**Classroom rover for ROS courses**

**Who and why**
- Colleges teach robot software on simulators because real vehicles cost too much or break. They want a small four-wheel rover with car-type (Ackermann) steering and room for student projects.

**Use**
- Indoors on hard floors, dry.
- Carries 10 kg on top.
- At least 1.1 m/s, an easy walk.
- Crosses 10 mm door sills and cable covers, laden.
- The other three wheels stay on the floor when one stands on a 40 mm block.
- Turning radius at most 0.8 m, at the middle of the rear axle.
- Seven hours on a charge at the 14 W mean draw of our course script.
- Students can see and measure how the front wheels get their different angles.

**Size and mass**
- Fits a storage bay of 530 x 450 x 220 mm, whichever way the wheels are turned.
- At most 7.5 kg, for one person to carry.

**Must fit**
- Depth camera, 165 x 40 x 30 mm, on its own tilting foot, facing forward.
- Lidar, 79 mm across and 39 mm high, M3 holes 44 x 40 mm. It sees all round over the bare rover.
- Computer board, 80 x 100 mm, M3 holes 58 x 86 mm.
- The labs' 2 A chargers for 22.2 V lithium packs, with a 5.5 x 2.5 mm barrel plug.

**Safety and service**
- One button cuts all drives.
- The pack charges with the rover switched off.
- A student changes the battery without tools and meets no bare live metal.

**Volume, price and maker**
- 500 a year.
- Price to colleges: 1,600 euros. Our own pieces, without bought units: 180 euros.
- The maker is a small sheet-metal and machining shop. There is money for two moulds at most, and assembly is by hand.

The designer's answer:

**What each wheel carries**

I budget 5.92 kg for the rover, but the pieces add up to an estimated 6.5 kg, so loads are worked at 16.5 kg laden. That is 40 N a wheel. A payload centred 55 mm behind the middle puts 49 N on each rear wheel. For strength I take 120 N on any wheel, about 2.5 times that.

**Four wheels on an uneven floor**

A rigid frame lifts a wheel on the 40 mm block. Springs at each corner would cure that, with four sets of arms to make. Letting one whole axle rock about a lengthwise pivot needs a single shaft and no springs. I rock the rear one, because the steering can then stand directly on the deck.

Eight degrees each way over a 322 mm track gives 322 x sin 8° = 45 mm. Rubber buffers end the travel against the upper deck. The pivot is a 10 mm C45 shaft in two flanged bearings. With 240 N on the axle, its centre 57.5 mm behind the rear bearing, the shaft sees 13.8 N m, or 141 MPa.

The rocker plate carries both wheels from its middle, so stiffness sets its thickness. At 4 mm, a 49 N wheel leans it by 5.4 N m x 77 mm / (69 GPa x 496 mm⁴) = 0.7°. At 3 mm it would be 1.7°.

**Two decks, cut flat**

A moulded or cast body would use up the mould money and hide what students should see. Two laser-cut 3 mm decks on six 65 mm posts leave everything open. The worst span, 144 mm beside the upper deck's window, carries 98 N at 3.5 N m / 79 mm³ = 44 MPa, or 88 MPa if one side takes it all.

Both decks are 6061 aluminium and weigh 1.0 kg together. Steel of equal stiffness would weigh 2.0 kg and bring the rover to its 7.5 kg limit. The posts are sawn from slotted profile.

**Steering a class can measure**

The simplest linkage is one tie rod across both knuckles, driven by the servo. With these arms it would be 0.6° off at full lock, which is good enough. It loses on teaching: nothing in it moves in a straight line. I use a slider on a miniature rail, with two equal 70 mm tie rods. Students read its travel with a ruler, 14.6 mm each way, and work out both angles.

At full lock the inner wheel stands at 28° and the outer at 22.2°; true geometry asks 22.1°. The radius is 320 / tan 28° + 93 = 695 mm. The controller is to stop 2 servo degrees early, so about 0.72 m is usable.

The servo's 17 mm horn uses 59° each way. A sprung saver gives way at 1.8 N m, so the link pushes with 106 N straight ahead and an estimated 240 N near the stops. Against a stop pillar, 42 mm from the link's line, that twists the carriage with 10 N m and, 20.5 mm above the plate's middle, tips it with 4.9. The short carriage is rated at about 7.4 N m and the long one at 18.6, so I take the long one, at (10 + 4.9) / 18.6 = 0.8 of its rating.

**Kingpins inboard, and the price**

Pins inside the wheels would almost remove the scrub radius, but narrow tongues of plate would have to reach into each rim. I stand the pins 93 mm from the centreline, between the lower deck and one flat plate. The tyre's middle is then 68 mm from the pin.

One laden wheel on a 10 mm sill is pushed back with 0.65 x 40 N = 26 N. That is 1.8 N m at the pin and, through the 36/17 linkage, 0.8 N m at the servo. It exceeds the continuous 0.65 N m but not the 1.96 N m peak. Full motor thrust against one tyre would ask 2.2 N m, and there the saver yields first.

**Driving over a sill**

Two 24 V gear motors, one per rear wheel, avoid a differential and give the course two encoders. At 199 rpm on 125 mm tyres the rover does 1.3 m/s. Thrust is 2 x 1.3 / 0.0625 = 42 N rated and 67 N at the current limit.

Both front wheels meeting the sill squarely need 52 N, so this is a short peak. The rear wheels then need up to 49 N x 34 mm = 1.7 N m each, against 2.1 N m.

**Where the two moulds go**

Wheels are the only piece needed 2,000 times a year in a shape that is costly to machine. The rim is glass-filled nylon. Its windows and cup all draw along the axle, so the mould needs no slides. The tyre is pressed in natural rubber and glued on. Front and rear hubs share one bolt circle, so one wheel fits all four places.

**Everything else without moulds**

Flat plates are laser-cut, and reamed only where holes set a wheel's heading or lean. The servo bracket and battery tray are 5052, because 6061-T6 tends to crack at a bend radius equal to its thickness. Motor brackets are 3 mm steel, three times as stiff as aluminium at that thickness. The 180 euros for our own pieces leave little for milling, so blocks are sawn from bar, pins and hubs are turned, and only the knuckles are milled all over. One knuckle, turned over, serves both sides.

**Power, boards and leads**

Seven hours at 14 W is 98 Wh; a 22.2 V, 5 Ah pack holds 111 Wh. Current runs through a shrouded plug, a 10 A fuse, the latching button and a splitter to the control board. The charging socket branches off before the button, through its own 3 A fuse.

The computer sits above the control board, its fan under the deck's window. The loom lies on the lower deck, under the board. Motor leads cross to the rocker near its pivot, with slack. Sensor leads pass through a bush in the upper deck.

**Building and servicing**

The front frame is built up from the lower deck: support, rail plate, rail, knuckles, servo, linkage, kingpin plate. The carriage is pushed to each end of the rail to reach the inner screws. The rocker is built on the bench and slides in from behind. Then come tray, loom, boards and posts. The upper deck arrives with its sensors fitted and lifts off after four plugs are pulled and six screws are out. Wheels and battery go on last.

**Check against the brief**

- Payload 10 kg: met in the deck, at 88 MPa or less against about 240 MPa at yield. A load over the computer's window must stand on spacers, so that the fan can draw air, and must leave the button free. The gearheads' own bearings carry the rear wheels, 49 N each at 34 mm from the mounting face; the maker's permitted side load must be had before release, and that is to be tested.
- Speed: met, 1.3 m/s against 1.1 at the pack's nominal voltage; with a nearly empty pack it is to be tested. In proportion it falls to 1.1 m/s at 18.8 V, so the cut-off must lie above that.
- 10 mm sill: torque suffices at the motors' peak. Taken squarely it needs a grip of 0.65, to be tested.
- 40 mm block: met, 45 mm. With a rear wheel over a drop, a buffer can see 98 N x 161 / 47 = 336 N, more than its rated 250 N. This stays open until a buffer rated above 336 N replaces it.
- Turning radius: met, 0.72 m of the 0.8 m allowed.
- Seven hours: 7.9 h by calculation at 14 W, to be tested. Computer, camera and lidar at full rating draw 14.5 W before the rover moves, so hard lessons will run short.
- Measurable steering: the slider shows from the front, through the 20 mm gap between rail plate and kingpin plate; reading it with a ruler there is to be tested.
- Storage bay: met, 445 x 358 x 188 mm straight and about 473 x 395 mm at full lock, in 530 x 450 x 220 mm.
- Mass: 6.5 kg estimated, inside 7.5 kg but over my own budget; to be weighed.
- Camera, lidar and computer fit: met, all drawn at the brief's sizes and hole patterns.
- Lidar view: met over the bare rover with the camera level. The beam's lower edge passes at about 165 mm, and a camera tilted fully down reaches about 163 mm, so that pose is to be tested. A payload taller than about 55 mm blocks part of the view.
- Button and charging: met; the button feeds motors and servo, and the 5.5 x 2.5 mm socket branches off ahead of it. Battery change: no tools, as the pack slides out sideways after one strap and one plug. The pack's half of the plug is female, so no live metal stands out of it. The solder cups under the rover's half still need insulating sleeves. A charger left plugged in may keep the rover's pins live: unless the labs' chargers shut off without a pack, an interlock is needed.
- Two moulds: met, rim and tyre.
- Price: not costed; quotes are needed against both the 1,600 and the 180 euros before release. Flat laser-cut plates, sawn bar, one wheel for four places and one knuckle for both sides serve it; the steering rail works against it.

The weak spots I accept are the 68 mm scrub radius and the slider plate's neck, which reaches about 91 MPa in shear at the stops and yields at about 140.

design.py (build123d, millimetres) builds the pieces and their assembly, and ends with product, the parts list, where each made piece names the folder of its shop programs. Its other words: bodies: what moves as one, the first standing still; joins: how the copies of a body hold; joints: a tree, each at 0 in the pose drawn; holds_by: the pair that keeps a setting, or hand, or load; lifted: off the floor for this move; flexible: thin and springy; stops: copies that meet at the end of a range; loops: pins that close a linkage; rolls: how it runs on the floor; cables: drawn only; order: each copy with the way it comes from, and how far; show: about six seconds of the product at work; along: threaded on before the wire is fixed; in_place: wound, tied or threaded where it sits; carries: the load of its use; yearly: how many are made in a year; spec: the ratings, loads, sizes and flows of such a product; aside: pushed off its place meanwhile; drives: what moves each axis; tools: tool points with their payload; tolerances: datums, sizes and fits that matter, by piece. Part 1 of 3:

FILE: design.py
"""Four-wheel ROS education rover: Ackermann front axle, rocking rear drive axle, two open decks.

x runs to the rover's left, y to its rear; the camera faces -y. Copy 1 of a pair is the left one.
"""
import math

from build123d import *


# Chassis
WHEELBASE = 320
WIDTH = 358
TYRE_D = 125
TYRE_W = 36
AXLE_Z = TYRE_D / 2
FRONT_Y, REAR_Y = -WHEELBASE / 2, WHEELBASE / 2
SIDES = (1, -1)
PLATE = 3
CORNER_R = 3
CLEARANCE = 38
POST_L = 65
LOWER_TOP = CLEARANCE + PLATE
UPPER_UNDER = LOWER_TOP + POST_L
UPPER_TOP = UPPER_UNDER + PLATE
CLEAR = {3: 3.4, 4: 4.5, 5: 5.5, 6: 6.6}  # clearance holes, ISO 273 medium
PITCH = {3: 0.5, 4: 0.7, 5: 0.8, 6: 1, 12: 1, 22: 1}
DOWEL_D, DOWEL_L = 4, 8  # ISO 2338
DOWEL_SEAT, DOWEL_SLIP, DOWEL_DEEP = DOWEL_D - 0.02, DOWEL_D + 0.1, 6  # pressed into the plate, free in what stands on it


def both(*points):
    """Each point on the left, then mirrored on the right."""
    return [(side * x, y) for x, y in points for side in SIDES]


# Decks
WAIST_X, WING_X, TAIL_X = 88, 122, 120
NOSE_Y, TAIL_Y, SPLIT_Y = -200, 192, 104
DECK_SIDE = [(90, NOSE_Y), (WING_X, -178), (WING_X, -145), (WAIST_X, -108), (WAIST_X, 64), (TAIL_X, SPLIT_Y)]
TAIL_CUT = 8
WINDOW, WINDOW_Y = (114, 92), -5
HARNESS_D, HARNESS_Y = 20, -82
DECK_HOLES = {  # for the user's own sensors and brackets
    20: [(0, 75), (0, 142)],
    12: [(83, 118), (-54, 120)],
    10: [(0, 116)],
    5.5: both((98, 180), (106, 151), (106, 118), (43, 150), (79, -96), (102, -141)),
    4.5: both((53, 50), (76, 4), (64, -79), (66, -106), (46, -95), (101, -176)) + [(0, -190)],
    3.4: both((98, 151), (67, 150), (52, 150), (11, 184), (68, 75), (72, 87), (34, 69), (26, 75), (17, 78), (28, 55), (69, -5), (41, -67), (28, -66), (39, -77)),
}
LOWER_SPARE = [(0, -188)]

# Posts: 20 series profile, 6 slots, 5 core
POST, POST_R, POST_CORE, POST_TAP = 20, 1.5, 5, 15
SLOT, SLOT_LIP, SLOT_W, SLOT_FLOOR, SLOT_FLOOR_W = 6.2, 1.8, 11, 4.2, 5.8
POSTS = both((72.5, NOSE_Y + POST / 2), (77, -52), (92, 92))

# Wheels; z = 0 of rim and hub is the face on which they meet
SEAT_X = 146
RIM_FACE = WIDTH / 2 - SEAT_X
RIM_D, RIM_LIP, RIM_BEVEL, RIM_SEAT_D, RIM_BACK = 103, 2.5, 0.7, 98, -1
RIM_WALL, RIM_FLOOR, RIM_DISH, RIM_DRAFT, RIM_ROOT_R = 2.8, 3.5, 3, 1, 0.8
CUP_D, CUP_MOUTH_R, PILOT_D = 34, 1.5, 19
SPOKES = 5
PANE_APEX, PANE_R, PANE_HALF, PANE_CORNER = 22, 45, 27, 1.5
RIB_T, RIB_END, RIB_OUT, RIB_GUSSET = 1.8, 3, 3, 10
WHEEL_PCD = 26
GLUE = 0.05  # glue line between tyre and rim
TYRE_SHOULDER, TYRE_BORE = 6, 92
TREADS, GROOVE_W, GROOVE_DEEP = 14, 5, 3.5
NOTCH_W, NOTCH_L = 5.5, 7
CROWN_GROOVE = (1, 0.6)
WHEEL_TURN = {(1, FRONT_Y): 2, (-1, FRONT_Y): 2, (1, REAR_Y): 36, (-1, REAR_Y): 20}
HUB_D, HUB_FLANGE, HUB_BODY_D = 38, 6, 22
HUB_PILOT_D, HUB_PILOT = PILOT_D - 0.2, 3
FRONT_HUB_L, REAR_HUB_L, SET_SCREW_Z = 16, 14, -10
EDGE, BREAK = 0.5, 0.3  # lead-ins

# Flanged ball bearings: bore, outside, width, flange, its thickness, inner ring, outer ring's bore
F688 = (8, 16, 5, 18, 1.1, 10.6, 14)
F6800 = (10, 19, 5, 21, 1, 12.9, 17)
FLOAT = 0.2  # end play of each pair of bearings
PRESS = 0.04  # on the shanks of stub axles and pivot shaft
SEAT_8, SEAT_10 = (size[1] - 0.015 for size in (F688, F6800))  # the middle of N7, for the outer rings

# Front frame
PILLAR_L = 20
RAIL_PLATE_Z = LOWER_TOP + PILLAR_L
RAIL_Z = RAIL_PLATE_Z + PLATE
KINGPIN_PLATE_Z = RAIL_Z + PILLAR_L
FRAME_FRONT, FRAME_BACK, FRAME_X, FRAME_BACK_X = -174, -135, 78, 44
FRONT_PILLAR, STOP_PILLAR_Y = (72, -168), -141
RAIL_PLATE_SPARE = both((54, -168), (47, -166), (62, -161))
RAIL_Y = -157
SUPPORT_L, SUPPORT_T, SUPPORT_TAP = 70, 10, 8
SUPPORT_SPARE = both((5, 8))  # x and height of two plain holes
ANGLE, ANGLE_H, ANGLE_T, ANGLE_W, ANGLE_X = 20, 19, 4, 20, 20
ANGLE_FOOT_HOLE, ANGLE_BACK_HOLE = 13.5, 13
ANGLE_Y = RAIL_Y - SUPPORT_T / 2

# Knuckles
KINGPIN_X = 93
KNUCKLE_W, KNUCKLE_H, KNUCKLE_OUT, KNUCKLE_R = 22, 25, 34, 4
ARM, ARM_T, ARM_END_R, ARM_ROOT_R = (-13, 36), 7, 5, 6
KINGPIN_L = KINGPIN_PLATE_Z - LOWER_TOP
COLLAR_D = 12
COLLAR_L = (KINGPIN_L - KNUCKLE_H) / 2 - F688[4]
COLLAR_FLATS, COLLAR_FLATS_L = 10, 5  # for a spanner
SPIGOT_SEAT, SPIGOT_L, SPIGOT_PLAY = 6, 2.5, 0.06  # each end of a kingpin stands in a reamed hole
KINGPIN_TOP = KINGPIN_L + PLATE
END_TAP = 11  # M4 in the ends of kingpins and stub axles
STUB_SHANK_D, STUB_SHANK_L, STUB_HOLE = 10, 16, 18
STUB_COLLAR = SEAT_X - FRONT_HUB_L - F688[4] - KINGPIN_X - KNUCKLE_OUT
STUB_JOURNAL = FRONT_HUB_L + HUB_PILOT + 2 * F688[4] + FLOAT

# Steering linkage
INNER_LOCK = 28
RAIL_L, RAIL_W, RAIL_H, RAIL_WAIST, RAIL_PITCH, RAIL_SINK = 80, 9, 6.5, 7.4, 20, 3.5  # MGN9
CARRIAGE_H, CARRIAGE_W, CARRIAGE_L, CARRIAGE_BLOCK, CARRIAGE_HOLES, CARRIAGE_TAP = 10, 20, 39.9, 29.9, (16, 15), 3  # MGN9H, long because the links tip and twist it
CARRIAGE_ASIDE = (RAIL_L - CARRIAGE_L) / 2  # at the rail's end it leaves room to drive the inner rail screws
RAIL_HOLES = [(x * RAIL_PITCH, RAIL_Y) for x in (1.5, -1.5, 0.5, -0.5)]
CARRIAGE_SCREWS = both(*[(CARRIAGE_HOLES[0] / 2, RAIL_Y + k * CARRIAGE_HOLES[1] / 2) for k in SIDES])
SLIDER_Z = RAIL_Z + CARRIAGE_H
SLIDER_X, SLIDER_FRONT, SLIDER_MARGIN = 18, -169, 6
TIE_X, TIE_Y = 10, FRONT_Y + ARM[1]
TIE_L = KINGPIN_X + ARM[0] - TIE_X
BALL_D, BALL_W, EYE_D, EYE_W, SHANK_D, SHANK_L, SHANK_TAP = 7.94, 6, 12, 4.5, 6.5, 21, 10  # rod end M3
ROD_IN = 7
SHIM = 1
TIE_Z = SLIDER_Z - SHIM - BALL_W / 2
SERVO_X, SERVO_Y, SERVO_Z, HORN_R = 24, -86, 69, 17
DRAG_RUN, DRAG_SKEW, DRAG_SPACER = 52, 4, 15  # the skew evens the leverage at both locks
HORN_Y = SERVO_Y - HORN_R
DRAG_X, DRAG_Y, DRAG_L = SERVO_X - DRAG_RUN, HORN_Y + DRAG_SKEW, math.hypot(DRAG_RUN, DRAG_SKEW)
DRAG_Z = SLIDER_Z + PLATE + DRAG_SPACER + SHIM + BALL_W / 2  # the link swings over the servo saver
HORN_TIP = DRAG_Z - BALL_W / 2 - SHIM - SERVO_Z
SAVER_D, SAVER_FOOT, SAVER_SCREW_Z, SAVER_KEY, HORN_ARM_Z, HORN_T = 18, 12.2, 17, 4, 19, 3
SERVO_L, SERVO_W, SERVO_UP, SERVO_DOWN, SERVO_AX = 40.4, 20, 10, 26.7, 10.1  # standard servo
SERVO_EARS, SERVO_EAR_T, SERVO_HOLES = 54.5, 2.5, (49.5, 10)
SERVO_BOSS_H, SPLINE_D, SPLINE_H = 1.6, 5.9, 3.8  # 25-tooth spline, drawn round
SERVO_MID = SERVO_L / 2 - SERVO_AX
GROMMET, GROMMET_Z = (3.5, 6, 4), 6 - SERVO_DOWN  # where the lead leaves the case
HAT_T, HAT_L, HAT_W, HAT_FOOT, HAT_HOLES = 2, 62, 38, 17, (44, 60)
HAT_H = SERVO_Z + SERVO_EAR_T + HAT_T - LOWER_TOP  # the servo hangs under it, so its lead passes no window
HAT_WINDOW = (SERVO_L + 0.6, SERVO_W + 0.6)
HAT_X = SERVO_X + SERVO_MID
HAT_SCREWS = [(HAT_X + i * HAT_HOLES[0] / 2, SERVO_Y + k * HAT_HOLES[1] / 2) for i in SIDES for k in SIDES]
EAR_SCREWS = [(HAT_X + i * SERVO_HOLES[0] / 2, SERVO_Y + k * SERVO_HOLES[1] / 2) for i in SIDES for k in SIDES]


def slide_at(angle):
    """How far the slider stands to the left when the left knuckle has turned left by this angle."""
    tip = Vector(*ARM).rotate(Axis.Z, angle) + Vector(KINGPIN_X, FRONT_Y)
    return tip.X - math.sqrt(TIE_L**2 - (tip.Y - TIE_Y) ** 2) - TIE_X


def servo_at(slide):
    """The servo's angle for this place of the slider."""
    across, ahead = DRAG_X + slide - SERVO_X, SERVO_Y - DRAG_Y
    reach = math.hypot(across, ahead)
    return math.degrees(math.atan2(across, ahead) + math.acos((reach**2 + HORN_R**2 - DRAG_L**2) / (2 * reach * HORN_R)))


TRAVEL = round(-slide_at(INNER_LOCK), 1)
OUTER_LOCK = min((a / 10 for a in range(400)), key=lambda a: abs(slide_at(-a) - TRAVEL))
HEX_AF = {3: 5.5, 4: 7}
PILLARS = both(FRONT_PILLAR, (SLIDER_X + TRAVEL + HEX_AF[4] / 2, STOP_PILLAR_Y))  # the rear pair stops the slider
KINGPINS = both((KINGPIN_X, FRONT_Y))

# Rocker
ROCK = 8
ROCKER_T = 4  # it carries both rear wheels from its middle
ROCKER_UNDER = LOWER_TOP - ROCKER_T
ROCKER_FRONT, ROCKER_BACK = SPLIT_Y + 3, 200
HOUSING_W, HOUSING_L, HOUSING_H, HOUSING_HOLES = 30, 44, 35, (18, 28)
BLOCK_W, BLOCK_L, BLOCK_H, BLOCK_HOLES = 25, 60, 30, (14, 44)
BLOCK_TAP = 9
PIVOT_H = AXLE_Z - LOWER_TOP
HOUSING_Y, BLOCK_Y = SPLIT_Y - HOUSING_L / 2, ROCKER_FRONT + BLOCK_L / 2
HOUSING_SCREWS = both(*[(HOUSING_HOLES[0] / 2, HOUSING_Y + k * HOUSING_HOLES[1] / 2) for k in SIDES])
BLOCK_SCREWS = both(*[(BLOCK_HOLES[0] / 2, BLOCK_Y + k * BLOCK_HOLES[1] / 2) for k in SIDES])
HOUSING_PINS, BLOCK_PINS = 34, 50  # between the dowels
HOUSING_DOWELS = [(0, HOUSING_Y + k * HOUSING_PINS / 2) for k in SIDES]
BLOCK_DOWELS = [(0, BLOCK_Y + k * BLOCK_PINS / 2) for k in SIDES]
PIVOT_COLLAR_D, PIVOT_SHANK_L, PIVOT_HOLE, PIVOT_TAP = 14, 28, 30, 11
PIVOT_COLLAR = ROCKER_FRONT - SPLIT_Y - F6800[4]
PIVOT_JOURNAL = HOUSING_L + 2 * F6800[4] + FLOAT
PIVOT_END_Y = ROCKER_FRONT - PIVOT_COLLAR - PIVOT_JOURNAL
BUFFER_PILLAR, BUFFER_D, BUFFER_TIP_D, BUFFER_H = 50, 15, 12.4, 8
BUFFERS = both((47, 184))

# Gear motors: 36 planetary, boss 22, four M3 on a circle of 28, shaft 8 with a flat
MOTOR_X = 127
MOTOR_D, GEARBOX_L, CAN_L, ENCODER_L = 36, 33, 57, 14
BOSS_D, BOSS_H, MOTOR_PCD, MOTOR_TAP = 22, 2.5, 28, 7
SHAFT_D, SHAFT_FLAT, SHAFT_L, FLAT_L = 8, 7, 20, 15
MOTOR_HOLES = [(MOTOR_PCD / 2 * math.cos(math.radians(a)), MOTOR_PCD / 2 * math.sin(math.radians(a))) for a in (45, 135, 225, 315)]
MOTOR_OUTLET, LEAD_PLUG = 21, (5, 9.9, 6.9)  # Micro-Fit 3.0, 2 x 3 ways: depth that it enters, wide, thick
OUTLET_Z = -GEARBOX_L - CAN_L - ENCODER_L / 2
BRACKET_W, BRACKET_FOOT, BRACKET_HEAD_R, BRACKET_SHOULDER = 76, 37, 21, 12
BRACKET_RELIEF = (28, 8, 6.5)  # clears the gearbox: wide, along the foot, up the wall
BRACKET_ROWS, BRACKET_SPAN = (12, 29), 62
BRACKET_HOLES = [(-x, k * BRACKET_SPAN / 2) for x in BRACKET_ROWS for k in SIDES]
BRACKET_PINS = [(-sum(BRACKET_ROWS) / 2, k * BRACKET_SPAN / 2) for k in SIDES]
BRACKET_SCREWS, BRACKET_DOWELS = ([(side * (MOTOR_X + x), REAR_Y + y) for side in SIDES for x, y in places] for places in (BRACKET_HOLES, BRACKET_PINS))

# Battery: it slides into its tray from the right, between two posts
BATTERY, BATTERY_AT, BATTERY_R = (46, 112, 56), (-63, 21), 4
PAD, PAD_T, PAD_PITCH = (30, 32), 2, 72
TRAY_T, TRAY_H, TRAY_OUT, TRAY_RELIEF = 2, 38, 21, 2
TRAY_SIDE, TRAY_END = BATTERY[0] / 2, BATTERY[1] / 2 + PAD_T  # the walls' inner faces
TRAY_CORNER = (TRAY_SIDE - TRAY_T - TRAY_RELIEF, TRAY_END - TRAY_T - TRAY_RELIEF)
TRAY_STUDS = [(BATTERY_AT[0] + x, BATTERY_AT[1] + y) for x, y in both((13, 44), (13, -44))]
BATTERY_Z = LOWER_TOP + TRAY_T + PAD_T
STRAP_W, STRAP_T, STRAP_Z, STRAP_SLOT, STRAP_X = 16, 1.2, 24, (4, 18), -15  # height and place of its slots in the tray
XT60, XT60_KEY, XT60_PITCH, XT60_PIN = (15.6, 8.1), 2.5, 7.2, 3.5  # the female half's section, its bevels, and the pins
XT60_FLANGE, XT60_HOLES, XT60_SHROUD, XT60_CUP, XT60_GRIP = (34, 16, 3), 25, 8, 4, 14  # XT60E-M
PACK_PLUG_AT, PLUG_PILLAR = (-70, -82), 15  # clear of the posts, so that two fingers reach round it
PACK_PLUG_Z = LOWER_TOP + PLUG_PILLAR
PLUG_SCREWS = [(PACK_PLUG_AT[0] + side * XT60_HOLES / 2, PACK_PLUG_AT[1]) for side in SIDES]
FUSE, FUSE_TAB, MAIN_FUSE_AT, CHARGE_FUSE_AT = (26, 12, 18), -18, (-62, -103), (-42, -55)  # in reach from the right side
FUSE_SCREWS = [(x + FUSE_TAB, y) for x, y in (MAIN_FUSE_AT, CHARGE_FUSE_AT)]

# Electronics bay
BOARD, BOARD_AT, BOARD_T, BOARD_HOLE = (92, 98), (12, 8), 1.6, 3.2
BOARD_STANDOFF, COMPUTER_PILLAR = 8, 35
BOARD_Z = LOWER_TOP + BOARD_STANDOFF
BOARD_TOP = BOARD_Z + BOARD_T
COMPUTER, COMPUTER_AT, COMPUTER_HOLES = (80, 100), (4, 9), (58, 86)  # a carrier board with the Jetson Nano's outline and hole pattern, for M3
COMPUTER_Z = BOARD_TOP + COMPUTER_PILLAR
STACK = [(COMPUTER_AT[0] + i * COMPUTER_HOLES[0] / 2, COMPUTER_AT[1] + k * COMPUTER_HOLES[1] / 2) for i in SIDES for k in SIDES]
MODULE, MODULE_AT, MODULE_Z = (40, 69.6, 1.2), (-5, 13), 4.4  # the processor's card, as far as it stands out of its socket
MODULE_SOCKET, PROCESSOR = (5.8, 73, 5.2), (20, 20, 1.5)  # low SO-DIMM socket
SINK, SINK_AT, SINK_BASE, SINK_FINS = (40, 48, 10.5), (-5, 24), 2.5, 11
SINK_Z = MODULE_Z + MODULE[2] + PROCESSOR[2]
FAN_D, FAN_HUB_D, FAN_Y, FAN_BLADES, FAN_GUARD = 27, 12, -7.5, 7, (32, 32, 1)  # sunk in the fins, under the deck's window
PORT_X, JACK_Y, USB_Y, LAN_Y = 42, -34, (-3, 14), 31  # on the computer
JACK_Z, USB_Z = BOARD_T + 5, (BOARD_T + 4.5, BOARD_T + 12.5)
XH, VH, XT30 = (4, 2.5, 5.8, 7), (2, 3.96, 8.5, 9), (2, 5, 5.2, 8)  # JST XH, JST VH, XT30: ways, pitch, depth, height
SERVO_PLUG, MICRO_FIT = (3, *XH[1:]), (2, 3, 4.4, 9.9)  # each voltage has a plug that fits no other's socket
PLUG_GRIP = 4
MOTOR_SOCKETS, ENCODER_SOCKETS = both((20, 41)), both((7, 41))
SUPPLY_SOCKET, COMPUTER_SOCKET, SERVO_SOCKET = (49, 49), (51, -28), (-12, -35)
USB_C_Y, RADIO_AT = 0, (53, 24)
RADIO, RADIO_SOCKET = (16, 28), (2.5, 15.2, 8.5)  # it ends below the computer's USB plugs
SPLITTER, SPLITTER_AT = (19, 38, 13), (74.5, 40)
SPLITTER_FEET = [(-3.5, -15), (-3.5, 7)]
SPLITTER_SCREWS = [(SPLITTER_AT[0] + x, SPLITTER_AT[1] + y) for x, y in SPLITTER_FEET]
T_PLUG, T_BLADE, T_INLET_X, T_OUTLET_X = (7.5, 14, 12), (1.5, 7, 8.9), 4.5, -4.5
HEAT_PAD, HEAT_PAD_AT = (60, 20), (0, 27)  # from the motor bridges to the lower deck
BUTTON_AT, BUTTON_D, BUTTON_HEAD, BUTTON_L, BUTTON_STROKE = (54, 97), 22, 25, 24, 2.5
BUTTON_SOCKET = (19, 19, 21)
CHARGE_AT, CHARGE_D, CHARGE_FLANGE, CHARGE_L = (54, 121), 12, 14, 14  # barrel socket 5.5 x 2.5
CHARGE_PLUG, CHARGE_BLADES = (9, 7, 9), ((-2, 2.8), (2, 4.8))  # place and width: the unequal blades key the plug

# Sensors
CAMERA, CAMERA_FRONT, CAMERA_Z = (165, 40, 30), -182, 138.5
LENS_D, LENS_X, MIC_X, PROXIMITY = 14, (-35, 13, 39), 62, (-23.5, 5)
TILT_Y, TILT_Z, TILT, NECK_W, NECK_R = -178, 114.5, 20, 48, 4.5
FOOT_W, FOOT_BACK, FOOT_T = 70, 27.6, 5
FOOT_SCREWS = both((25, -158))
FOOT_EARS, EAR_D, EAR_T = both((30, -185)), 8, 3
HINGE_LEAF, HINGE_LEAVES = (9, 8, 3), both((29.5, -169))
LIDAR_Y, LIDAR_D, LIDAR_H, LIDAR_BASE, LIDAR_PILLAR, LIDAR_HOLES = -94, 79, 39, 8, 40, (44, 40)
LIDAR_Z = UPPER_TOP + LIDAR_PILLAR
LIDAR_SCREWS = both(*[(LIDAR_HOLES[0] / 2, LIDAR_Y + k * LIDAR_HOLES[1] / 2) for k in SIDES])

UP = (Align.CENTER, Align.CENTER, Align.MIN)
DOWN = (Align.CENTER, Align.CENTER, Align.MAX)
BEHIND = (Align.MAX, Align.CENTER, Align.CENTER)
OUTWARD = (Align.CENTER, Align.MIN, Align.MIN)


def mirrored_outline(side):
    """The closed outline of a plate from the corners of its left side."""
    return [*side, *[(-x, y) for x, y in reversed(side)]]


def plate_sketch(corners, holes, radius=CORNER_R):
    """A plate's outline with round corners and its holes, as (diameter, places)."""
    with BuildSketch() as flat:
        Polygon(*corners, align=None)
        fillet(flat.vertices(), radius)
        for d, places in holes:
            with Locations(*places):
                Circle(d / 2, mode=Mode.SUBTRACT)
    return flat.sketch


def half_section(*points, rounded=(), radius=0):
    """A round piece's section, as (radius, z), ready to revolve about z."""
    with BuildSketch(Plane.XZ) as section:
        with BuildLine():
            Polyline(*points, close=True)
        make_face()
        for corner in rounded:
            fillet(section.vertices().sort_by_distance(corner)[0], radius)
    return section.sketch


# Decks and posts


def make_upper_deck():
    holes = [*DECK_HOLES.items(), (CLEAR[6], POSTS), (CLEAR[3], LIDAR_SCREWS + FOOT_SCREWS + FOOT_EARS), (HARNESS_D, [(0, HARNESS_Y)]),
             (BUTTON_D + 0.2, [BUTTON_AT]), (CHARGE_D + 0.2, [CHARGE_AT])]
    with BuildPart() as deck:
        extrude(plate_sketch(mirrored_outline([*DECK_SIDE, (TAIL_X, TAIL_Y - TAIL_CUT), (TAIL_X - TAIL_CUT, TAIL_Y)]), holes), PLATE)
        with BuildSketch():
            with Locations((0, WINDOW_Y)):
                RectangleRounded(*WINDOW, PLATE / 2)
        extrude(amount=PLATE, mode=Mode.SUBTRACT)
    return deck.part


LOWER_REAMED = [(SPIGOT_SEAT, KINGPINS), (DOWEL_SEAT, HOUSING_DOWELS)]


def make_lower_deck():
    holes = [(CLEAR[6], POSTS),
             (CLEAR[4], PILLARS + HOUSING_SCREWS + both((ANGLE_X, ANGLE_Y - ANGLE_FOOT_HOLE)) + LOWER_SPARE),
             (CLEAR[3], HAT_SCREWS + STACK + SPLITTER_SCREWS + FUSE_SCREWS + PLUG_SCREWS + TRAY_STUDS), *LOWER_REAMED]
    with BuildPart() as deck:
        extrude(plate_sketch(mirrored_outline(DECK_SIDE), holes), PLATE)
    return deck.part


def post_sketch():
    lip, flank = POST / 2 - SLOT_LIP, SLOT_FLOOR + (SLOT_W - SLOT_FLOOR_W) / 2
    side = [(SLOT_FLOOR, SLOT_FLOOR_W / 2), (flank, SLOT_W / 2), (lip, SLOT_W / 2), (lip, SLOT / 2), (POST, SLOT / 2)]
    with BuildSketch() as section:
        RectangleRounded(POST, POST, POST_R)
        with PolarLocations(0, 4):
            Polygon(*[(x, -y) for x, y in side], *reversed(side), align=None, mode=Mode.SUBTRACT)
        Circle(POST_CORE / 2, mode=Mode.SUBTRACT)
    return section.sketch


def make_post():
    with BuildPart() as post:
        extrude(post_sketch(), POST_L)
        with Locations((0, 0, POST_TAP / 2), (0, 0, POST_L - POST_TAP / 2)):
            Cylinder(6 / 2, POST_TAP, mode=Mode.SUBTRACT)  # M6
    return post.part


# Front frame


def make_rail_plate():
    side = [(FRAME_X, FRAME_FRONT), (FRAME_X, FRONT_Y - 2), (FRAME_BACK_X, FRAME_BACK)]
    with BuildPart() as plate:
        extrude(plate_sketch(mirrored_outline(side), [(CLEAR[4], PILLARS), (CLEAR[3], RAIL_HOLES + RAIL_PLATE_SPARE)]), PLATE)
    return plate.part


def make_kingpin_plate():
    end = FRONT_Y - FRAME_FRONT
    side = [(KINGPIN_X, FRAME_FRONT), (KINGPIN_X, FRONT_Y + end), (FRAME_X, FRONT_Y + end), (FRAME_BACK_X, FRAME_BACK)]
    with BuildPart() as plate:
        with BuildSketch():
            Polygon(*mirrored_outline(side), align=None)
            with Locations(*KINGPINS):
                Circle(end)
                Circle(F688[0] / 2, mode=Mode.SUBTRACT)
            with Locations(*PILLARS):
                Circle(CLEAR[4] / 2, mode=Mode.SUBTRACT)
        extrude(amount=PLATE)
    return plate.part


def make_slider_plate():
    holes = [(CLEAR[3], [*CARRIAGE_SCREWS, *both((TIE_X, TIE_Y)), (DRAG_X, DRAG_Y)])]
    m = SLIDER_MARGIN
    corners = [(SLIDER_X, SLIDER_FRONT), (SLIDER_X, TIE_Y + m), (DRAG_X + 2 * m, DRAG_Y - m), (DRAG_X + m, DRAG_Y + m), (DRAG_X - m, DRAG_Y + m),
               (DRAG_X - m, DRAG_Y - 2 * m), (-SLIDER_X, TIE_Y - m), (-SLIDER_X, SLIDER_FRONT)]
    with BuildPart() as plate:
        extrude(plate_sketch(corners, holes), PLATE)
    return plate.part


def make_cross_support():
    with BuildPart() as bar:
        Box(SUPPORT_L, SUPPORT_T, PILLAR_L, align=UP)
        with Locations(*[(x, 0, PILLAR_L) for x, _ in RAIL_HOLES]):
            Hole(3 / 2, SUPPORT_TAP)  # M3 for the rail
        with Locations(*[Location((side * ANGLE_X, 0, ANGLE_BACK_HOLE), (90, 0, 0)) for side in SIDES]):
            Cylinder(4 / 2, SUPPORT_T, mode=Mode.SUBTRACT)  # M4 for the angle brackets
        with Locations(*[Location((x, 0, z), (90, 0, 0)) for x, z in SUPPORT_SPARE]):
            Cylinder(CLEAR[4] / 2, SUPPORT_T, mode=Mode.SUBTRACT)
    return bar.part


def make_angle_bracket():
    with BuildPart() as bracket:
        with BuildSketch(Plane.YZ):
            Rectangle(ANGLE, ANGLE_T, align=(Align.MAX, Align.MIN))
            Rectangle(ANGLE_T, ANGLE_H, align=(Align.MAX, Align.MIN))
        extrude(amount=ANGLE_W / 2, both=True)
        with Locations((0, -ANGLE_FOOT_HOLE, 0), Location((0, 0, ANGLE_BACK_HOLE), (90, 0, 0))):
            Cylinder(CLEAR[4] / 2, 2 * ANGLE_T, mode=Mode.SUBTRACT)
    return bracket.part


def knuckle_sketch(with_arm):
    half = KNUCKLE_W / 2
    with BuildSketch() as outline:
        with Locations(((KNUCKLE_OUT - half) / 2, 0)):
            RectangleRounded(KNUCKLE_OUT + half, KNUCKLE_W, KNUCKLE_R)
        if with_arm:
            with Locations((ARM[0] / 2, ARM[1] / 2)):
                SlotCenterToCenter(math.hypot(*ARM), 2 * ARM_END_R, rotation=math.degrees(math.atan2(ARM[1], ARM[0])))
            root = outline.vertices().filter_by_position(Axis.X, -half + 0.01, half).filter_by_position(Axis.Y, half - KNUCKLE_R + 0.01, half + 0.01)
            fillet([root.sort_by(Axis.X)[0], root.sort_by(Axis.X)[-1]], ARM_ROOT_R)
    return outline.sketch


def make_knuckle():
    """Alike above and below the axle, so that the right one is the left one turned over."""
    with BuildPart() as knuckle:
        extrude(knuckle_sketch(False), KNUCKLE_H / 2, both=True)
        extrude(knuckle_sketch(True), ARM_T / 2, both=True)
        for side in SIDES:
            with Locations(Plane((0, 0, side * KNUCKLE_H / 2), z_dir=(0, 0, side))):
                CounterSinkHole(SEAT_8 / 2, SEAT_8 / 2 + BREAK, KNUCKLE_H / 2, 90)
        with Locations(ARM):
            Cylinder(CLEAR[3] / 2, ARM_T, mode=Mode.SUBTRACT)
        with Locations(Plane.YZ.offset(KNUCKLE_OUT)):
            CounterSinkHole(STUB_SHANK_D / 2, STUB_SHANK_D / 2 + EDGE, STUB_HOLE, 90)
    return knuckle.part


def kingpin_outside():
    r, collar, foot, head = F688[0] / 2, COLLAR_D / 2, (SPIGOT_SEAT - SPIGOT_PLAY) / 2, (F688[0] - SPIGOT_PLAY) / 2
    return [(foot - BREAK, -SPIGOT_L), (foot, BREAK - SPIGOT_L), (foot, 0), (collar - EDGE, 0), (collar, EDGE), (collar, COLLAR_L),
            (r, COLLAR_L), (r, KINGPIN_L - EDGE), (head, KINGPIN_L - BREAK), (head, KINGPIN_TOP - BREAK), (head - BREAK, KINGPIN_TOP)]


def make_kingpin():
    """z = 0 is the collar's face on the lower deck; the top end is flush with the kingpin plate."""
    with BuildPart() as pin:
        revolve(half_section((0, -SPIGOT_L), *kingpin_outside(), (0, KINGPIN_TOP)), Axis.Z)
        with Locations((0, 0, END_TAP / 2 - SPIGOT_L), (0, 0, KINGPIN_TOP - END_TAP / 2)):
            Cylinder(4 / 2, END_TAP, mode=Mode.SUBTRACT)  # M4
        with GridLocations(1, COLLAR_FLATS + COLLAR_D, 1, 2):
            Box(COLLAR_D, COLLAR_D, COLLAR_FLATS_L, align=UP, mode=Mode.SUBTRACT)
    return pin.part


SPACER_BORE, SPACER_L = F688[0] + 0.2, COLLAR_L - FLOAT


def make_kingpin_spacer():
    with BuildPart() as spacer:
        Cylinder(COLLAR_D / 2, SPACER_L, align=UP)
        Cylinder(SPACER_BORE / 2, SPACER_L, align=UP, mode=Mode.SUBTRACT)
    return spacer.part


def press_shank(d, length):
    """A shank with its lead-in, up to the collar's face at z = 0."""
    r = (d + PRESS) / 2
    return [(r - EDGE, -length), (r, 2 * EDGE - length), (r, 0)]


STUB_END = STUB_COLLAR + STUB_JOURNAL


def stub_outside():
    r = F688[0] / 2
    return [(COLLAR_D / 2, 0), (COLLAR_D / 2, STUB_COLLAR), (r, STUB_COLLAR), (r, STUB_END - BREAK), (r - BREAK, STUB_END)]


def make_stub_axle():
    """z = 0 is the collar's face on the knuckle; a screw holds the wheel's washer on the other end."""
    with BuildPart() as axle:
        revolve(half_section((0, -STUB_SHANK_L), *press_shank(STUB_SHANK_D, STUB_SHANK_L), *stub_outside(), (0, STUB_END)), Axis.Z)
        with Locations((0, 0, STUB_END)):
            Hole(4 / 2, END_TAP)  # M4
    return axle.part


def make_servo_bracket():
    leg, toe = HAT_W / 2, HAT_W / 2 + HAT_FOOT
    side = [(toe, 0), (toe, HAT_T), (leg, HAT_T), (leg, HAT_H)]
    inside = [(leg - HAT_T, HAT_H - HAT_T), (leg - HAT_T, 0)]
    with BuildPart() as bracket:
        with BuildSketch(Plane.YZ) as section:
            Polygon(*mirrored_outline(side), *[(-y, z) for y, z in reversed(inside)], *inside, align=None)
            for y, z, r in ((leg, HAT_H, 2 * HAT_T), (leg - HAT_T, 0, 2 * HAT_T), (leg, HAT_T, HAT_T), (leg - HAT_T, HAT_H - HAT_T, HAT_T)):
                fillet([v for v in section.vertices() if abs(abs(v.X) - y) + abs(v.Y - z) < 0.01], r)
        extrude(amount=HAT_L / 2, both=True)
        with BuildSketch():
            Rectangle(*HAT_WINDOW)
            with GridLocations(*SERVO_HOLES, 2, 2):
                Circle(CLEAR[3] / 2)
            with GridLocations(*HAT_HOLES, 2, 2):
                Circle(CLEAR[3] / 2)
        extrude(amount=HAT_H, mode=Mode.SUBTRACT)
    return bracket.part


# Wheels


def pane_sketch():
    """One window of the rim, pointing along x."""
    corner = Vector(PANE_R, 0).rotate(Axis.Z, PANE_HALF)
    with BuildSketch() as pane:
        with BuildLine():
            Polyline((corner.X, corner.Y), (PANE_APEX, 0), (corner.X, -corner.Y))
            ThreePointArc((corner.X, -corner.Y), (PANE_R, 0), (corner.X, corner.Y))
        make_face()
        fillet(pane.vertices(), PANE_CORNER)
    return pane.sketch


def drafted(face, top, bottom, draft=RIM_DRAFT):
    """A prism under this face that narrows downward by the mould's draft."""
    with BuildPart() as prism:
        extrude(Plane.XY.offset(top) * face, top - bottom, dir=(0, 0, -1), taper=draft)
    return prism.part


SLOPE = math.tan(math.radians(RIM_DRAFT))
LIP_Z = RIM_FACE - RIM_LIP
CUP_Z = RIM_FACE - RIM_DISH
DISH_R = PANE_R + 2


def seat_r(z):
    """The radius of the tyre's seat, which narrows inboard by 0.6 of the draft."""
    return RIM_SEAT_D / 2 - (LIP_Z - z) * SLOPE * 0.6


BOSS_R = CUP_D / 2 + RIM_WALL
BARREL_R = seat_r(RIM_BACK) - RIM_WALL + 0.4
RIM_INSIDE = [(BOSS_R - CUP_Z * SLOPE, 0), (BOSS_R, CUP_Z - RIM_WALL), (BARREL_R - LIP_Z * SLOPE * 0.6, RIM_FACE - RIM_WALL), (BARREL_R, RIM_BACK)]


def make_rim():
    cup = CUP_D / 2
    with BuildPart() as rim:
        with BuildSketch(mode=Mode.PRIVATE) as rib:
            with Locations(((cup + RIM_SEAT_D / 2) / 2, 0)):
                Rectangle(RIM_SEAT_D / 2 - cup - RIM_WALL, RIB_T + 1.2 * RIM_FACE * SLOPE)
        with PolarLocations(0, SPOKES, 180 / SPOKES):
            add(drafted(rib.sketch, RIM_FACE, RIB_END, 0.6 * RIM_DRAFT))
        revolve(half_section((BOSS_R + RIB_OUT / 2, 0), (BOSS_R + RIB_OUT, CUP_Z - RIB_GUSSET), (BOSS_R + RIB_OUT + RIB_GUSSET + RIM_DISH, RIM_FACE),
                             (RIM_D / 2, RIM_FACE), (RIM_D / 2, 0)), Axis.Z, mode=Mode.SUBTRACT)  # the ribs follow the boss and flare into the spokes
        revolve(half_section((PILOT_D / 2, 0), *RIM_INSIDE, (seat_r(RIM_BACK), RIM_BACK), (seat_r(LIP_Z), LIP_Z), (RIM_D / 2, LIP_Z),
                             (RIM_D / 2, RIM_FACE - RIM_BEVEL), (RIM_D / 2 - RIM_BEVEL, RIM_FACE), (PILOT_D / 2, RIM_FACE), rounded=RIM_INSIDE[1:3], radius=RIM_ROOT_R), Axis.Z)
        floor = (cup - (CUP_Z - RIM_FLOOR) * SLOPE, RIM_FLOOR)
        revolve(half_section((0, RIM_FLOOR), floor, (cup, CUP_Z), (DISH_R, RIM_FACE), (0, RIM_FACE), rounded=[floor], radius=RIM_ROOT_R), Axis.Z, mode=Mode.SUBTRACT)
        fillet(rim.edges().filter_by(GeomType.CIRCLE).filter_by(lambda e: abs(e.radius - cup) + abs(e.arc_center.Z - CUP_Z) < 0.01), CUP_MOUTH_R)
        with PolarLocations(0, SPOKES):
            add(drafted(pane_sketch(), RIM_FACE, CUP_Z - RIM_WALL, 3 * RIM_DRAFT), mode=Mode.SUBTRACT)
        with PolarLocations(WHEEL_PCD / 2, SPOKES):
            Cylinder(CLEAR[3] / 2, RIM_FLOOR, align=UP, mode=Mode.SUBTRACT)
    return rim.part


TYRE_MID = RIM_FACE - TYRE_W / 2
TYRE_INSIDE = [(r, z - TYRE_MID) for r, z in (
    (RIM_D / 2 + 0.1, RIM_FACE), (RIM_D / 2 + 0.1, LIP_Z), (seat_r(LIP_Z) + GLUE, LIP_Z), (seat_r(RIM_BACK) + GLUE, RIM_BACK - GLUE),
    (TYRE_BORE / 2, RIM_BACK - GLUE), (TYRE_BORE / 2, RIM_FACE - TYRE_W))]


def make_tyre():
    """z = 0 is the tread's middle."""
    r, half = TYRE_D / 2, TYRE_W / 2
    with BuildPart() as tyre:
        with BuildSketch(Plane.XZ) as section:
            Polygon(*TYRE_INSIDE, (r, -half), (r, half), align=None)
            fillet(section.vertices().group_by(Axis.X)[-1], TYRE_SHOULDER)
            with Locations((r, 0)):
                Rectangle(2 * CROWN_GROOVE[1], CROWN_GROOVE[0], mode=Mode.SUBTRACT)
        revolve(axis=Axis.Z)
        for side, start in ((1, 0), (-1, 180 / TREADS)):
            with Locations((0, 0, side * half)):
                with PolarLocations(r, TREADS, start):
                    Box(2 * GROOVE_DEEP, GROOVE_W, TYRE_W, mode=Mode.SUBTRACT)  # up to the mould's parting
                with PolarLocations(r, TREADS, start + 180 / TREADS):
                    Box(2 * GROOVE_DEEP, NOTCH_W, 2 * NOTCH_L, mode=Mode.SUBTRACT)
    return tyre.part


def hub_outside(length):
    pilot, flange, body = HUB_PILOT_D / 2, HUB_D / 2, HUB_BODY_D / 2
    return [(body - EDGE, -length), (body, EDGE - length), (body, -HUB_FLANGE), (flange - EDGE, -HUB_FLANGE), (flange, EDGE - HUB_FLANGE),
            (flange, -EDGE), (flange - EDGE, 0), (pilot, 0), (pilot, HUB_PILOT - BREAK), (pilot - BREAK, HUB_PILOT)]


def hub_section(length, bore):
    r = bore / 2
    return half_section(*hub_outside(length), (r + BREAK, HUB_PILOT), (r, HUB_PILOT - BREAK), (r, BREAK - length), (r + BREAK, -length))


def make_front_hub():
    with BuildPart() as hub:
        revolve(hub_section(FRONT_HUB_L, SEAT_8), Axis.Z)
        with PolarLocations(WHEEL_PCD / 2, SPOKES):
            Cylinder(3 / 2, HUB_FLANGE, align=DOWN, mode=Mode.SUBTRACT)  # M3
    return hub.part


def make_rear_hub():
    with BuildPart() as hub:
        revolve(hub_section(REAR_HUB_L, SHAFT_D), Axis.Z)
        with PolarLocations(WHEEL_PCD / 2, SPOKES):
            Cylinder(3 / 2, HUB_FLANGE, align=DOWN, mode=Mode.SUBTRACT)  # M3
        with Locations(*[Plane((0, 0, SET_SCREW_Z), z_dir=way) for way in ((1, 0, 0), (0, 1, 0))]):
            Cylinder(4 / 2, HUB_BODY_D / 2, align=UP, mode=Mode.SUBTRACT)  # M4 set screws
    return hub.part


# Rocker


ROCKER_REAMED = [(DOWEL_SEAT, BLOCK_DOWELS + BRACKET_DOWELS)]


def make_rocker_plate():
    side = [(TAIL_X, ROCKER_FRONT), (TAIL_X + 2, ROCKER_FRONT + 12), (TAIL_X + 2, ROCKER_BACK)]
    with BuildPart() as plate:
        extrude(plate_sketch(mirrored_outline(side), [(CLEAR[4], BRACKET_SCREWS + BLOCK_SCREWS + BUFFERS), *ROCKER_REAMED]), ROCKER_T)
    return plate.part


def bracket_wall_sketch():
    """The motor bracket's wall, seen along the motor, from the foot's underside up."""
    half = BRACKET_W / 2
    with BuildSketch() as wall:
        Polygon(*mirrored_outline([(half, 0), (half, BRACKET_SHOULDER + PLATE), (BRACKET_HEAD_R - 6, PIVOT_H + BRACKET_HEAD_R)]), align=None)
        fillet(wall.vertices().group_by(Axis.Y)[-1], 2 * CORNER_R)
        with Locations((0, PIVOT_H)):
            Circle(BOSS_D / 2 + 0.1, mode=Mode.SUBTRACT)
            with Locations(*MOTOR_HOLES):
                Circle(CLEAR[3] / 2, mode=Mode.SUBTRACT)
    return wall.sketch


def make_motor_bracket():
    """The origin lies under the foot, in the face that the gearbox meets."""
    wide, along, up = BRACKET_RELIEF
    with BuildPart() as bracket:
        with BuildSketch(Plane.XZ) as section:
            Polygon((-BRACKET_FOOT, 0), (PLATE, 0), (PLATE, PIVOT_H + BRACKET_HEAD_R), (0, PIVOT_H + BRACKET_HEAD_R), (0, PLATE), (-BRACKET_FOOT, PLATE), align=None)
            fillet(section.vertices().sort_by_distance((0, PLATE))[0], PLATE)
            fillet(section.vertices().sort_by_distance((PLATE, 0))[0], 2 * PLATE)
        extrude(amount=BRACKET_W / 2, both=True)
        extrude(Plane.YZ * bracket_wall_sketch(), BRACKET_FOOT, both=True, mode=Mode.INTERSECT)
        with Locations((-along, 0, 0)):
            Box(along + PLATE, wide, up, align=(Align.MIN, Align.CENTER, Align.MIN), mode=Mode.SUBTRACT)
        with Locations(*BRACKET_HOLES):
            Cylinder(CLEAR[4] / 2, PLATE, align=UP, mode=Mode.SUBTRACT)
        with Locations(*BRACKET_PINS):
            Cylinder(DOWEL_SLIP / 2, PLATE, align=UP, mode=Mode.SUBTRACT)
    return bracket.part


def make_pivot_housing():
    with BuildPart() as housing:
        Box(HOUSING_W, HOUSING_L, HOUSING_H, align=UP)
        for side in SIDES:
            with Locations(Plane((0, side * HOUSING_L / 2, PIVOT_H), z_dir=(0, side, 0))):
                CounterSinkHole(SEAT_10 / 2, SEAT_10 / 2 + BREAK, HOUSING_L / 2, 90)
        with GridLocations(*HOUSING_HOLES, 2, 2):
            Cylinder(4 / 2, BLOCK_TAP, align=UP, mode=Mode.SUBTRACT)  # M4
        with Locations(Rot(180, 0, 0)), GridLocations(1, HOUSING_PINS, 1, 2):
            CounterSinkHole(DOWEL_SLIP / 2, DOWEL_SLIP / 2 + BREAK, DOWEL_DEEP, 90)
    return housing.part


def make_rocker_block():
    with BuildPart() as block:
        Box(BLOCK_W, BLOCK_L, BLOCK_H, align=UP)
        with Locations(Plane((0, -BLOCK_L / 2, PIVOT_H), z_dir=(0, -1, 0))):
            CounterSinkHole(F6800[0] / 2, F6800[0] / 2 + EDGE, PIVOT_HOLE, 90)
        with GridLocations(*BLOCK_HOLES, 2, 2):
            Cylinder(4 / 2, BLOCK_TAP, align=UP, mode=Mode.SUBTRACT)  # M4
        with Locations(Rot(180, 0, 0)), GridLocations(1, BLOCK_PINS, 1, 2):
            CounterSinkHole(DOWEL_SLIP / 2, DOWEL_SLIP / 2 + BREAK, DOWEL_DEEP, 90)
    return block.part


PIVOT_TIP = PIVOT_COLLAR + PIVOT_JOURNAL


def pivot_outside():
    r = F6800[0] / 2
    return [(PIVOT_COLLAR_D / 2, 0), (PIVOT_COLLAR_D / 2, PIVOT_COLLAR), (r, PIVOT_COLLAR), (r, PIVOT_TIP - EDGE), (r - EDGE, PIVOT_TIP)]


def make_pivot_shaft():
    """z = 0 is the collar's face on the rocker block."""
    with BuildPart() as shaft:
        revolve(half_section((0, -PIVOT_SHANK_L), *press_shank(F6800[0], PIVOT_SHANK_L), *pivot_outside(), (0, PIVOT_TIP)), Axis.Z)
        with Locations((0, 0, PIVOT_TIP)):
            Hole(5 / 2, PIVOT_TAP)  # M5
    return shaft.part


# Electronics that are made here


def make_control_board():
    with BuildPart() as board:
        with BuildSketch():
            RectangleRounded(*BOARD, CORNER_R)
            with Locations(*[(x - BOARD_AT[0], y - BOARD_AT[1]) for x, y in STACK]):
                Circle(BOARD_HOLE / 2, mode=Mode.SUBTRACT)
            for kind, d, places in ((XT30, 1.8, [SUPPLY_SOCKET]), (VH, 1.7, MOTOR_SOCKETS)):  # the power sockets' pins
                with Locations(*[(x - BOARD_AT[0], y - BOARD_AT[1]) for x, y in places]), GridLocations(kind[1], 1, kind[0], 1):
                    Circle(d / 2, mode=Mode.SUBTRACT)
        extrude(amount=BOARD_T)
    return board.part


# Battery tray


def tray_section(inside):
    """The floor from the tray's middle, and a wall whose inner face stands here."""
    with BuildSketch() as section:
        Polygon((0, 0), (inside + TRAY_T, 0), (inside + TRAY_T, TRAY_H), (inside, TRAY_H), (inside, TRAY_T), (0, TRAY_T), align=None)
        fillet(section.vertices().sort_by_distance((inside, TRAY_T))[0], TRAY_T)
        fillet(section.vertices().sort_by_distance((inside + TRAY_T, 0))[0], 2 * TRAY_T)
    return section.sketch


def make_battery_tray():
    """Open toward -x; the end walls take the pack's weight in a bump."""
    with BuildPart() as tray:
        extrude(Plane.YZ.offset(-TRAY_OUT) * tray_section(TRAY_END), TRAY_OUT + TRAY_CORNER[0])
        mirror(about=Plane.XZ)
        extrude(Plane.XZ * tray_section(TRAY_SIDE), TRAY_CORNER[1], both=True)
        fillet(tray.edges().group_by(Axis.Z)[-1].filter_by(lambda e: e.length < 2 * TRAY_T), CORNER_R)
        fillet([tray.edges().filter_by(Axis.Z).sort_by_distance((TRAY_CORNER[0], k * TRAY_CORNER[1], TRAY_T / 2))[0] for k in SIDES], TRAY_T / 2)
        with BuildSketch(Plane.XZ), Locations((STRAP_X, STRAP_Z)):
            RectangleRounded(*STRAP_SLOT, TRAY_T / 2)
        extrude(amount=TRAY_END + TRAY_T, both=True, mode=Mode.SUBTRACT)
        with Locations(*[(x - BATTERY_AT[0], y - BATTERY_AT[1]) for x, y in TRAY_STUDS]):
            Cylinder(3 / 2, TRAY_T, align=UP, mode=Mode.SUBTRACT)  # for flush press studs
    return tray.part


def make_battery_pad():
    with BuildPart() as pad:
        with BuildSketch():
            RectangleRounded(*PAD, CORNER_R)
        extrude(amount=PAD_T)
    return pad.part


# Standard fasteners
CAP_HEAD = {3: (5.5, 2.5), 4: (7, 3), 5: (8.5, 4), 6: (10, 5)}  # ISO 4762: head, key
LOCK_NUT = {3: (2.4, 4), 4: (3.2, 5)}  # ISO 10511: hexagon, overall
WASHER_6, WASHER_3, THICK_WASHER_4, LARGE_WASHER_5 = (6.4, 12, 1.6), (3.2, 7, 0.5), (4.3, 12, 1.6), (5.3, 15, 1)


def hexagon(across_flats):
    with BuildSketch() as face:
        RegularPolygon(across_flats / 2, 6, major_radius=False, rotation=30)
    return face.sketch


def make_cap_screw(m, length):
    head, key = CAP_HEAD[m]
    with BuildPart() as screw:
        revolve(half_section((0, -length), (0.4 * m, -length), (m / 2, 0.1 * m - length), (m / 2, 0), (head / 2, 0), (head / 2, 0.9 * m), (head / 2 - 0.1 * m, m), (0, m)), Axis.Z)
        extrude(Plane.XY.offset(m) * hexagon(key), -0.55 * m, mode=Mode.SUBTRACT)
    return screw.part


def make_motor_screw():  # ISO 7380 M3x8
    with BuildPart() as screw:
        revolve(half_section((0, -8), (1.2, -8), (1.5, -7.7), (1.5, 0), (2.85, 0), (2.85, 0.3), (2.3, 1.1), (1.3, 1.65), (0, 1.65)), Axis.Z)
        extrude(Plane.XY.offset(1.65) * hexagon(2), -1, mode=Mode.SUBTRACT)
    return screw.part


def make_set_screw():  # ISO 4026 M4x6
    with BuildPart() as screw:
        Cylinder(4 / 2, 6, align=DOWN)
        chamfer(screw.edges().sort_by(Axis.Z)[0], 0.45)
        extrude(hexagon(2), -2.3, mode=Mode.SUBTRACT)
    return screw.part


def make_rod(length):  # threaded rod M3
    with BuildPart() as rod:
        Cylinder(3 / 2, length, align=DOWN)
    return rod.part


def make_dowel():
    with BuildPart() as dowel:
        Cylinder(DOWEL_D / 2, DOWEL_L, align=UP)
        chamfer(dowel.edges().filter_by(GeomType.CIRCLE), 0.4)
    return dowel.part


def make_press_stud():  # M3x10; its head lies flush in the sheet
    with BuildPart() as stud:
        Cylinder(3 / 2, 10, align=UP)
        chamfer(stud.edges().sort_by(Axis.Z)[-1], 0.35)
    return stud.part


def make_nut(m, locking=True):
    low, high = LOCK_NUT[m]
    with BuildPart() as nut:
        extrude(hexagon(HEX_AF[m]), low)
        if locking:
            Cylinder(0.47 * HEX_AF[m], high, align=UP)
        Cylinder(m / 2, high, align=UP, mode=Mode.SUBTRACT)
    return nut.part


def make_washer(bore, outside, thickness):
    with BuildPart() as washer:
        Cylinder(outside / 2, thickness, align=UP)
        Cylinder(bore / 2, thickness, align=UP, mode=Mode.SUBTRACT)
    return washer.part


def tap_depth(m, length):
    return min(2.5 * m + 2, length - 3)


def make_standoff(m, length, stud=0):
    """A brass hexagon pillar, tapped at z = 0; at the top it has a stud or is tapped too."""
    with BuildPart() as standoff:
        extrude(hexagon(HEX_AF[m]), length)
        Cylinder(m / 2, tap_depth(m, length), align=UP, mode=Mode.SUBTRACT)
        with Locations((0, 0, length)):
            if stud:
                Cylinder(m / 2, stud, align=UP)
            else:
                Hole(m / 2, tap_depth(m, length))
    return standoff.part


def ball_track(size, play):
    """The ring in which a bearing's balls run."""
    bore, outside, width, flange, thick, inner, race = size
    with BuildPart() as track, Locations((0, 0, thick - width / 2)):
        Torus((inner + race) / 4, 0.3 * (outside - bore) / 2 + play)
    return track.part


def make_bearing_outer(size):
    """With its shields. z = 0 is the flange's seating face; the ring lies below it."""
    bore, outside, width, flange, thick, inner, race = size
    top, low = thick, thick - width
    with BuildPart() as ring:
        revolve(half_section((race / 2, low), (outside / 2, low), (outside / 2, 0), (flange / 2, 0), (flange / 2, top), (race / 2, top), (race / 2, top - 0.3),
                             (inner / 2 + 0.05, top - 0.3), (inner / 2 + 0.05, low + 0.3), (race / 2, low + 0.3)), Axis.Z)
        add(ball_track(size, 0))  # the balls, as one ring
    return ring.part


def make_bearing_inner(size):
    bore, outside, width, flange, thick, inner, race = size
    with BuildPart() as ring:
        revolve(half_section((bore / 2, thick - width), (inner / 2, thick - width), (inner / 2, thick), (bore / 2, thick)), Axis.Z)
        add(ball_track(size, 0.02), mode=Mode.SUBTRACT)
    return ring.part

# Bought drive and steering units


def make_motor_gearbox():
    with BuildPart() as box:
        Cylinder(MOTOR_D / 2, GEARBOX_L, align=DOWN)
        chamfer(box.edges().filter_by(GeomType.CIRCLE), 0.4)
        Cylinder(BOSS_D / 2, BOSS_H, align=UP)
        with Locations(*MOTOR_HOLES):
            Cylinder(3 / 2, MOTOR_TAP, align=DOWN, mode=Mode.SUBTRACT)
        Cylinder(SHAFT_D / 2 + 0.05, 2 * MOTOR_TAP + 1, mode=Mode.SUBTRACT)
    return box.part


def make_drive_motor():
    with BuildPart() as motor:
        with Locations((0, 0, -GEARBOX_L)):
            Cylinder(MOTOR_D / 2 - 0.1, CAN_L, align=DOWN)
        with Locations((0, 0, -GEARBOX_L - CAN_L)):
            Cylinder(MOTOR_D / 2 - 2, ENCODER_L, align=DOWN)  # encoder under its cap
        fillet(motor.edges().filter_by(GeomType.CIRCLE).sort_by(Axis.Z)[0], 1.5)
        with Locations((MOTOR_OUTLET, 0, OUTLET_Z)):
            Box(8, 14, 9, align=BEHIND)  # socket for winding and encoder
            Box(LEAD_PLUG[0], LEAD_PLUG[1] + 0.1, LEAD_PLUG[2] + 0.1, align=BEHIND, mode=Mode.SUBTRACT)
    return motor.part


def make_motor_lead_plug():
    with BuildPart() as plug:
        Box(*LEAD_PLUG, align=BEHIND)
        with Locations((PLUG_GRIP, 0, 0)):
            Box(PLUG_GRIP, LEAD_PLUG[1] + 2, LEAD_PLUG[2] + 1, align=BEHIND)
    return plug.part


def make_motor_shaft():
    with BuildPart() as shaft:
        with Locations((0, 0, SHAFT_L)):
            Cylinder(SHAFT_D / 2 - 0.01, SHAFT_L + MOTOR_TAP, align=DOWN)
        chamfer(shaft.edges().sort_by(Axis.Z)[-1], 0.4)
        with Locations((SHAFT_FLAT, 0, SHAFT_L)):
            Box(SHAFT_D, SHAFT_D, FLAT_L, align=DOWN, mode=Mode.SUBTRACT)
    return shaft.part


def make_servo_case():
    with BuildPart() as case:
        with BuildSketch(Plane.XY.offset(-SERVO_DOWN)):
            with Locations((SERVO_MID, 0)):
                RectangleRounded(SERVO_L, SERVO_W, 1)
        extrude(amount=SERVO_DOWN + SERVO_UP)
        with BuildSketch():
            with Locations((SERVO_MID, 0)):
                RectangleRounded(SERVO_EARS, SERVO_W, 1.6)
                with GridLocations(*SERVO_HOLES, 2, 2):
                    Circle(2.2, mode=Mode.SUBTRACT)
        extrude(amount=SERVO_EAR_T)
        with Locations((0, 0, SERVO_UP)):
            Cylinder(6.5, SERVO_BOSS_H, align=UP)
            with Locations((8, 0)):
                Cylinder(5, SERVO_BOSS_H, align=UP)
        with Locations((0, 0, SERVO_UP + SERVO_BOSS_H)):
            Hole(SPLINE_D / 2 + 0.05, 6)
        with Locations((-SERVO_AX, 0, GROMMET_Z)):
            Box(*GROMMET, align=BEHIND)
    return case.part


SPLINE_TOP = SERVO_UP + SERVO_BOSS_H + SPLINE_H


def make_servo_output():
    with BuildPart() as output:
        with Locations((0, 0, SPLINE_TOP)):
            Cylinder(SPLINE_D / 2, SPLINE_H + 5.8, align=DOWN)
            Hole(3 / 2, 6)
    return output.part


SAVER_BARREL_R, SAVER_NECK_R, SAVER_MID = SAVER_D / 2 - 2, 5, (SAVER_FOOT + 1 + HORN_ARM_Z) / 2


def make_saver_hub():
    """It sits on the spline; the spring holds its key in line with the horn's."""
    r, top = SAVER_D / 2, HORN_ARM_Z + HORN_T
    with BuildPart() as hub:
        revolve(half_section((SPLINE_D / 2, SAVER_FOOT), (r, SAVER_FOOT), (r, SAVER_FOOT + 1), (SAVER_BARREL_R, SAVER_FOOT + 1), (SAVER_BARREL_R, HORN_ARM_Z),
                             (SAVER_NECK_R, HORN_ARM_Z), (SAVER_NECK_R, top - 1), (SAVER_NECK_R + 1, top - 1), (SAVER_NECK_R + 1, top), (3.2, top),
                             (3.2, SAVER_SCREW_Z), (1.6, SAVER_SCREW_Z), (1.6, SPLINE_TOP), (SPLINE_D / 2, SPLINE_TOP)), Axis.Z)
        with Locations((0, SAVER_BARREL_R - 1, SAVER_FOOT)):
            Box(SAVER_KEY, r - SAVER_BARREL_R + 0.7, SAVER_MID - SAVER_FOOT - 0.1, align=OUTWARD)
    return hub.part


def make_saver_spring():
    """A slit ring: an overload forces the keys apart and opens it."""
    with BuildPart() as ring, Locations((0, 0, SAVER_MID)):
        Cylinder(SAVER_D / 2, HORN_ARM_Z - SAVER_FOOT - 1.2)
        Cylinder(SAVER_BARREL_R + 0.2, HORN_ARM_Z, mode=Mode.SUBTRACT)
        Box(SAVER_KEY, SAVER_D, HORN_ARM_Z, align=(Align.CENTER, Align.MIN, Align.CENTER), mode=Mode.SUBTRACT)
    return ring.part


def make_servo_horn():
    with BuildPart() as horn:
        with BuildSketch(Plane.XY.offset(HORN_ARM_Z)):
            Circle(SAVER_D / 2)
            with Locations((0, -HORN_R / 2)):
                SlotCenterToCenter(HORN_R, 8, rotation=90)
        extrude(amount=HORN_T)
        with Locations((0, -HORN_R, HORN_TIP)):
            Cylinder(3.5, HORN_TIP - HORN_ARM_Z, align=DOWN)
            Hole(1.6)
        with Locations((0, 0, HORN_ARM_Z + HORN_T)):
            CounterBoreHole(SAVER_NECK_R + 0.05, SAVER_NECK_R + 1.05, 1)
        with Locations((0, SAVER_BARREL_R + 0.05, SAVER_MID)):
            Box(SAVER_KEY, 1.6, HORN_ARM_Z - SAVER_MID, align=OUTWARD)
    return horn.part


def rail_section(play):
    w, n, h = RAIL_W / 2 + play, RAIL_WAIST / 2 + play, RAIL_H
    with BuildSketch(Plane.YZ) as section:
        Polygon(*mirrored_outline([(w, -play), (w, 0.45 * h), (n, 0.58 * h), (n, 0.68 * h), (w, 0.8 * h), (w, h + play)]), align=None)
    return section.sketch


def make_rail():
    with BuildPart() as rail:
        extrude(rail_section(0), RAIL_L / 2, both=True)
        with Locations(*[(x, 0, RAIL_H) for x, _ in RAIL_HOLES]):
            CounterBoreHole(1.75, 3, RAIL_SINK)
    return rail.part


def make_carriage():
    with BuildPart() as carriage:
        with Locations((0, 0, CARRIAGE_H)):
            Box(CARRIAGE_BLOCK, CARRIAGE_W, CARRIAGE_H - 2, align=DOWN)
        with Locations((0, 0, 2)):
            Box(CARRIAGE_L, CARRIAGE_W - 0.6, CARRIAGE_H - 2.4, align=UP)  # end caps
        extrude(rail_section(0.1), CARRIAGE_L / 2, both=True, mode=Mode.SUBTRACT)
        with Locations(*[(x, y - RAIL_Y, CARRIAGE_H) for x, y in CARRIAGE_SCREWS]):
            Hole(3 / 2, CARRIAGE_TAP)
    return carriage.part


def make_rod_end():
    """The ball's bore runs along y, the shank along -z."""
    with BuildPart() as end:
        Cylinder(EYE_D / 2, EYE_W, rotation=(90, 0, 0))
        fillet(end.edges().filter_by(GeomType.CIRCLE), 0.7)
        with Locations((0, 0, -SHANK_L)):
            Cylinder(SHANK_D / 2, SHANK_L - 5, align=UP)
        extrude(Plane.XY.offset(-SHANK_L) * hexagon(7).rotate(Axis.Z, 30), 3)
        with Locations((0, 0, -SHANK_L)):
            Cylinder(3 / 2, SHANK_TAP, align=UP, mode=Mode.SUBTRACT)
        with Locations(*[(0, side * EYE_W / 2, 0) for side in SIDES]):
            Cylinder(4.6, 0.45, rotation=(90, 0, 0), mode=Mode.SUBTRACT)  # the race lies below the eye's faces
        Sphere(BALL_D / 2 + 0.03, mode=Mode.SUBTRACT)
    return end.part
